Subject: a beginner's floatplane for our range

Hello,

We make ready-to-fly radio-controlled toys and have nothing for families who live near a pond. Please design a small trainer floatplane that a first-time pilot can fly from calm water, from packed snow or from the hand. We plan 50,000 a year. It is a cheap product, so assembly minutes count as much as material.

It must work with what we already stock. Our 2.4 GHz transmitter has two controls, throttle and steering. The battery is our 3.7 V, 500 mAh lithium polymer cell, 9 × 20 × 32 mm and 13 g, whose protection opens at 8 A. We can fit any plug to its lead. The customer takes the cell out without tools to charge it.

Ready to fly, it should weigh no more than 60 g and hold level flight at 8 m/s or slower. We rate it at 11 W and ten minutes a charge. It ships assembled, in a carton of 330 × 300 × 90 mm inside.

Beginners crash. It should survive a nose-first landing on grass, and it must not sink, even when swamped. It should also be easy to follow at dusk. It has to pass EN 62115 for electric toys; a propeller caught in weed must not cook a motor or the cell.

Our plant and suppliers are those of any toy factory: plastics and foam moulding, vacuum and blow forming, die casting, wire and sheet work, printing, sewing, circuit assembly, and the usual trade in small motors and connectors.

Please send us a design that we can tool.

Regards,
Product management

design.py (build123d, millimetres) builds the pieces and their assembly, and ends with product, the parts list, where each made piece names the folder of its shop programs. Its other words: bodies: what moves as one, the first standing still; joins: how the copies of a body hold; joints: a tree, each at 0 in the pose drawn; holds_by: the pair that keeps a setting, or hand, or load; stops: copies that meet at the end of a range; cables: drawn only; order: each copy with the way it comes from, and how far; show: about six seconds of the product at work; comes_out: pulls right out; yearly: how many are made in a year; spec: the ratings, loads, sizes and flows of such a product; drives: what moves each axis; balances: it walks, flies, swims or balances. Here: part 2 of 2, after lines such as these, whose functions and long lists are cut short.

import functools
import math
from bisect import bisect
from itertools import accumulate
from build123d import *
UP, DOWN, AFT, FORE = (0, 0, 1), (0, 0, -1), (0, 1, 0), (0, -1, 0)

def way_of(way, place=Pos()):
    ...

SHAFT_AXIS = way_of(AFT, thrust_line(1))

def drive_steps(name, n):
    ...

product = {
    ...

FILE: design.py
    "order": [
        {"put": ["Airframe-1"]},
        *drive_steps("starboard", 1), *drive_steps("port", 2),
        {"put": ["LED-1", "LED-2", "LED-3"], "from": way_of(UP), "travel": 10},
        {"group": "board", "steps": [{"put": ["Control board-1"]}, {"put": ["Motor socket-1", "Motor socket-2", "Lamp socket-1"], "from": way_of(UP), "travel": 10}]},
        {"group": "hull", "steps": [{"put": ["Hull-1"]}, {"put": ["@board"], "from": way_of(UP), "travel": 10}]},
        {"put": ["@hull"], "from": way_of(DOWN), "travel": 45},
        {"put": ["Ski-1", "Ski-2"], "from": way_of(DOWN), "travel": 45},
        {"put": ["Motor plug-1", "Motor plug-2", "Lamp plug-1"], "from": way_of(UP), "travel": 25},
        {"put": ["Starboard propeller-1", "Port propeller-1"], "from": SHAFT_AXIS, "travel": 10},
        {"put": ["Battery-1"], "from": way_of(UP), "travel": 40},
        {"group": "cell plug", "steps": [{"put": ["Battery socket-1"]}, {"put": ["Battery plug-1"], "from": way_of(FORE), "travel": 10}]},
        {"put": ["@cell plug"], "from": way_of(UP), "travel": 20},
        {"group": "canopy", "steps": [{"put": ["Canopy-1"]}, {"put": ["Canopy latch-1"], "from": way_of(DOWN), "travel": 15}]},
        {"put": ["@canopy"], "from": way_of(UP), "travel": 25},
    ],
    "show": [
        {"move": {"canopy": 20}, "seconds": 0.8},
        {"move": {"canopy": 0}, "seconds": 0.8},
        {"light": True, "seconds": 0.4},
        {"move": {"port propeller": 1440, "starboard propeller": -1440}, "seconds": 2, "steady": True},
        {"move": {"port propeller": 2520, "starboard propeller": -1800}, "seconds": 1.2, "steady": True},
        {"move": {"port propeller": 2880, "starboard propeller": -2880}, "seconds": 1.2, "steady": True},
    ],
    "spec": {"size": [290, 263, None], "grams": 60, "volts": 3.7, "watts": 11, "run_hours": 0.17},
}
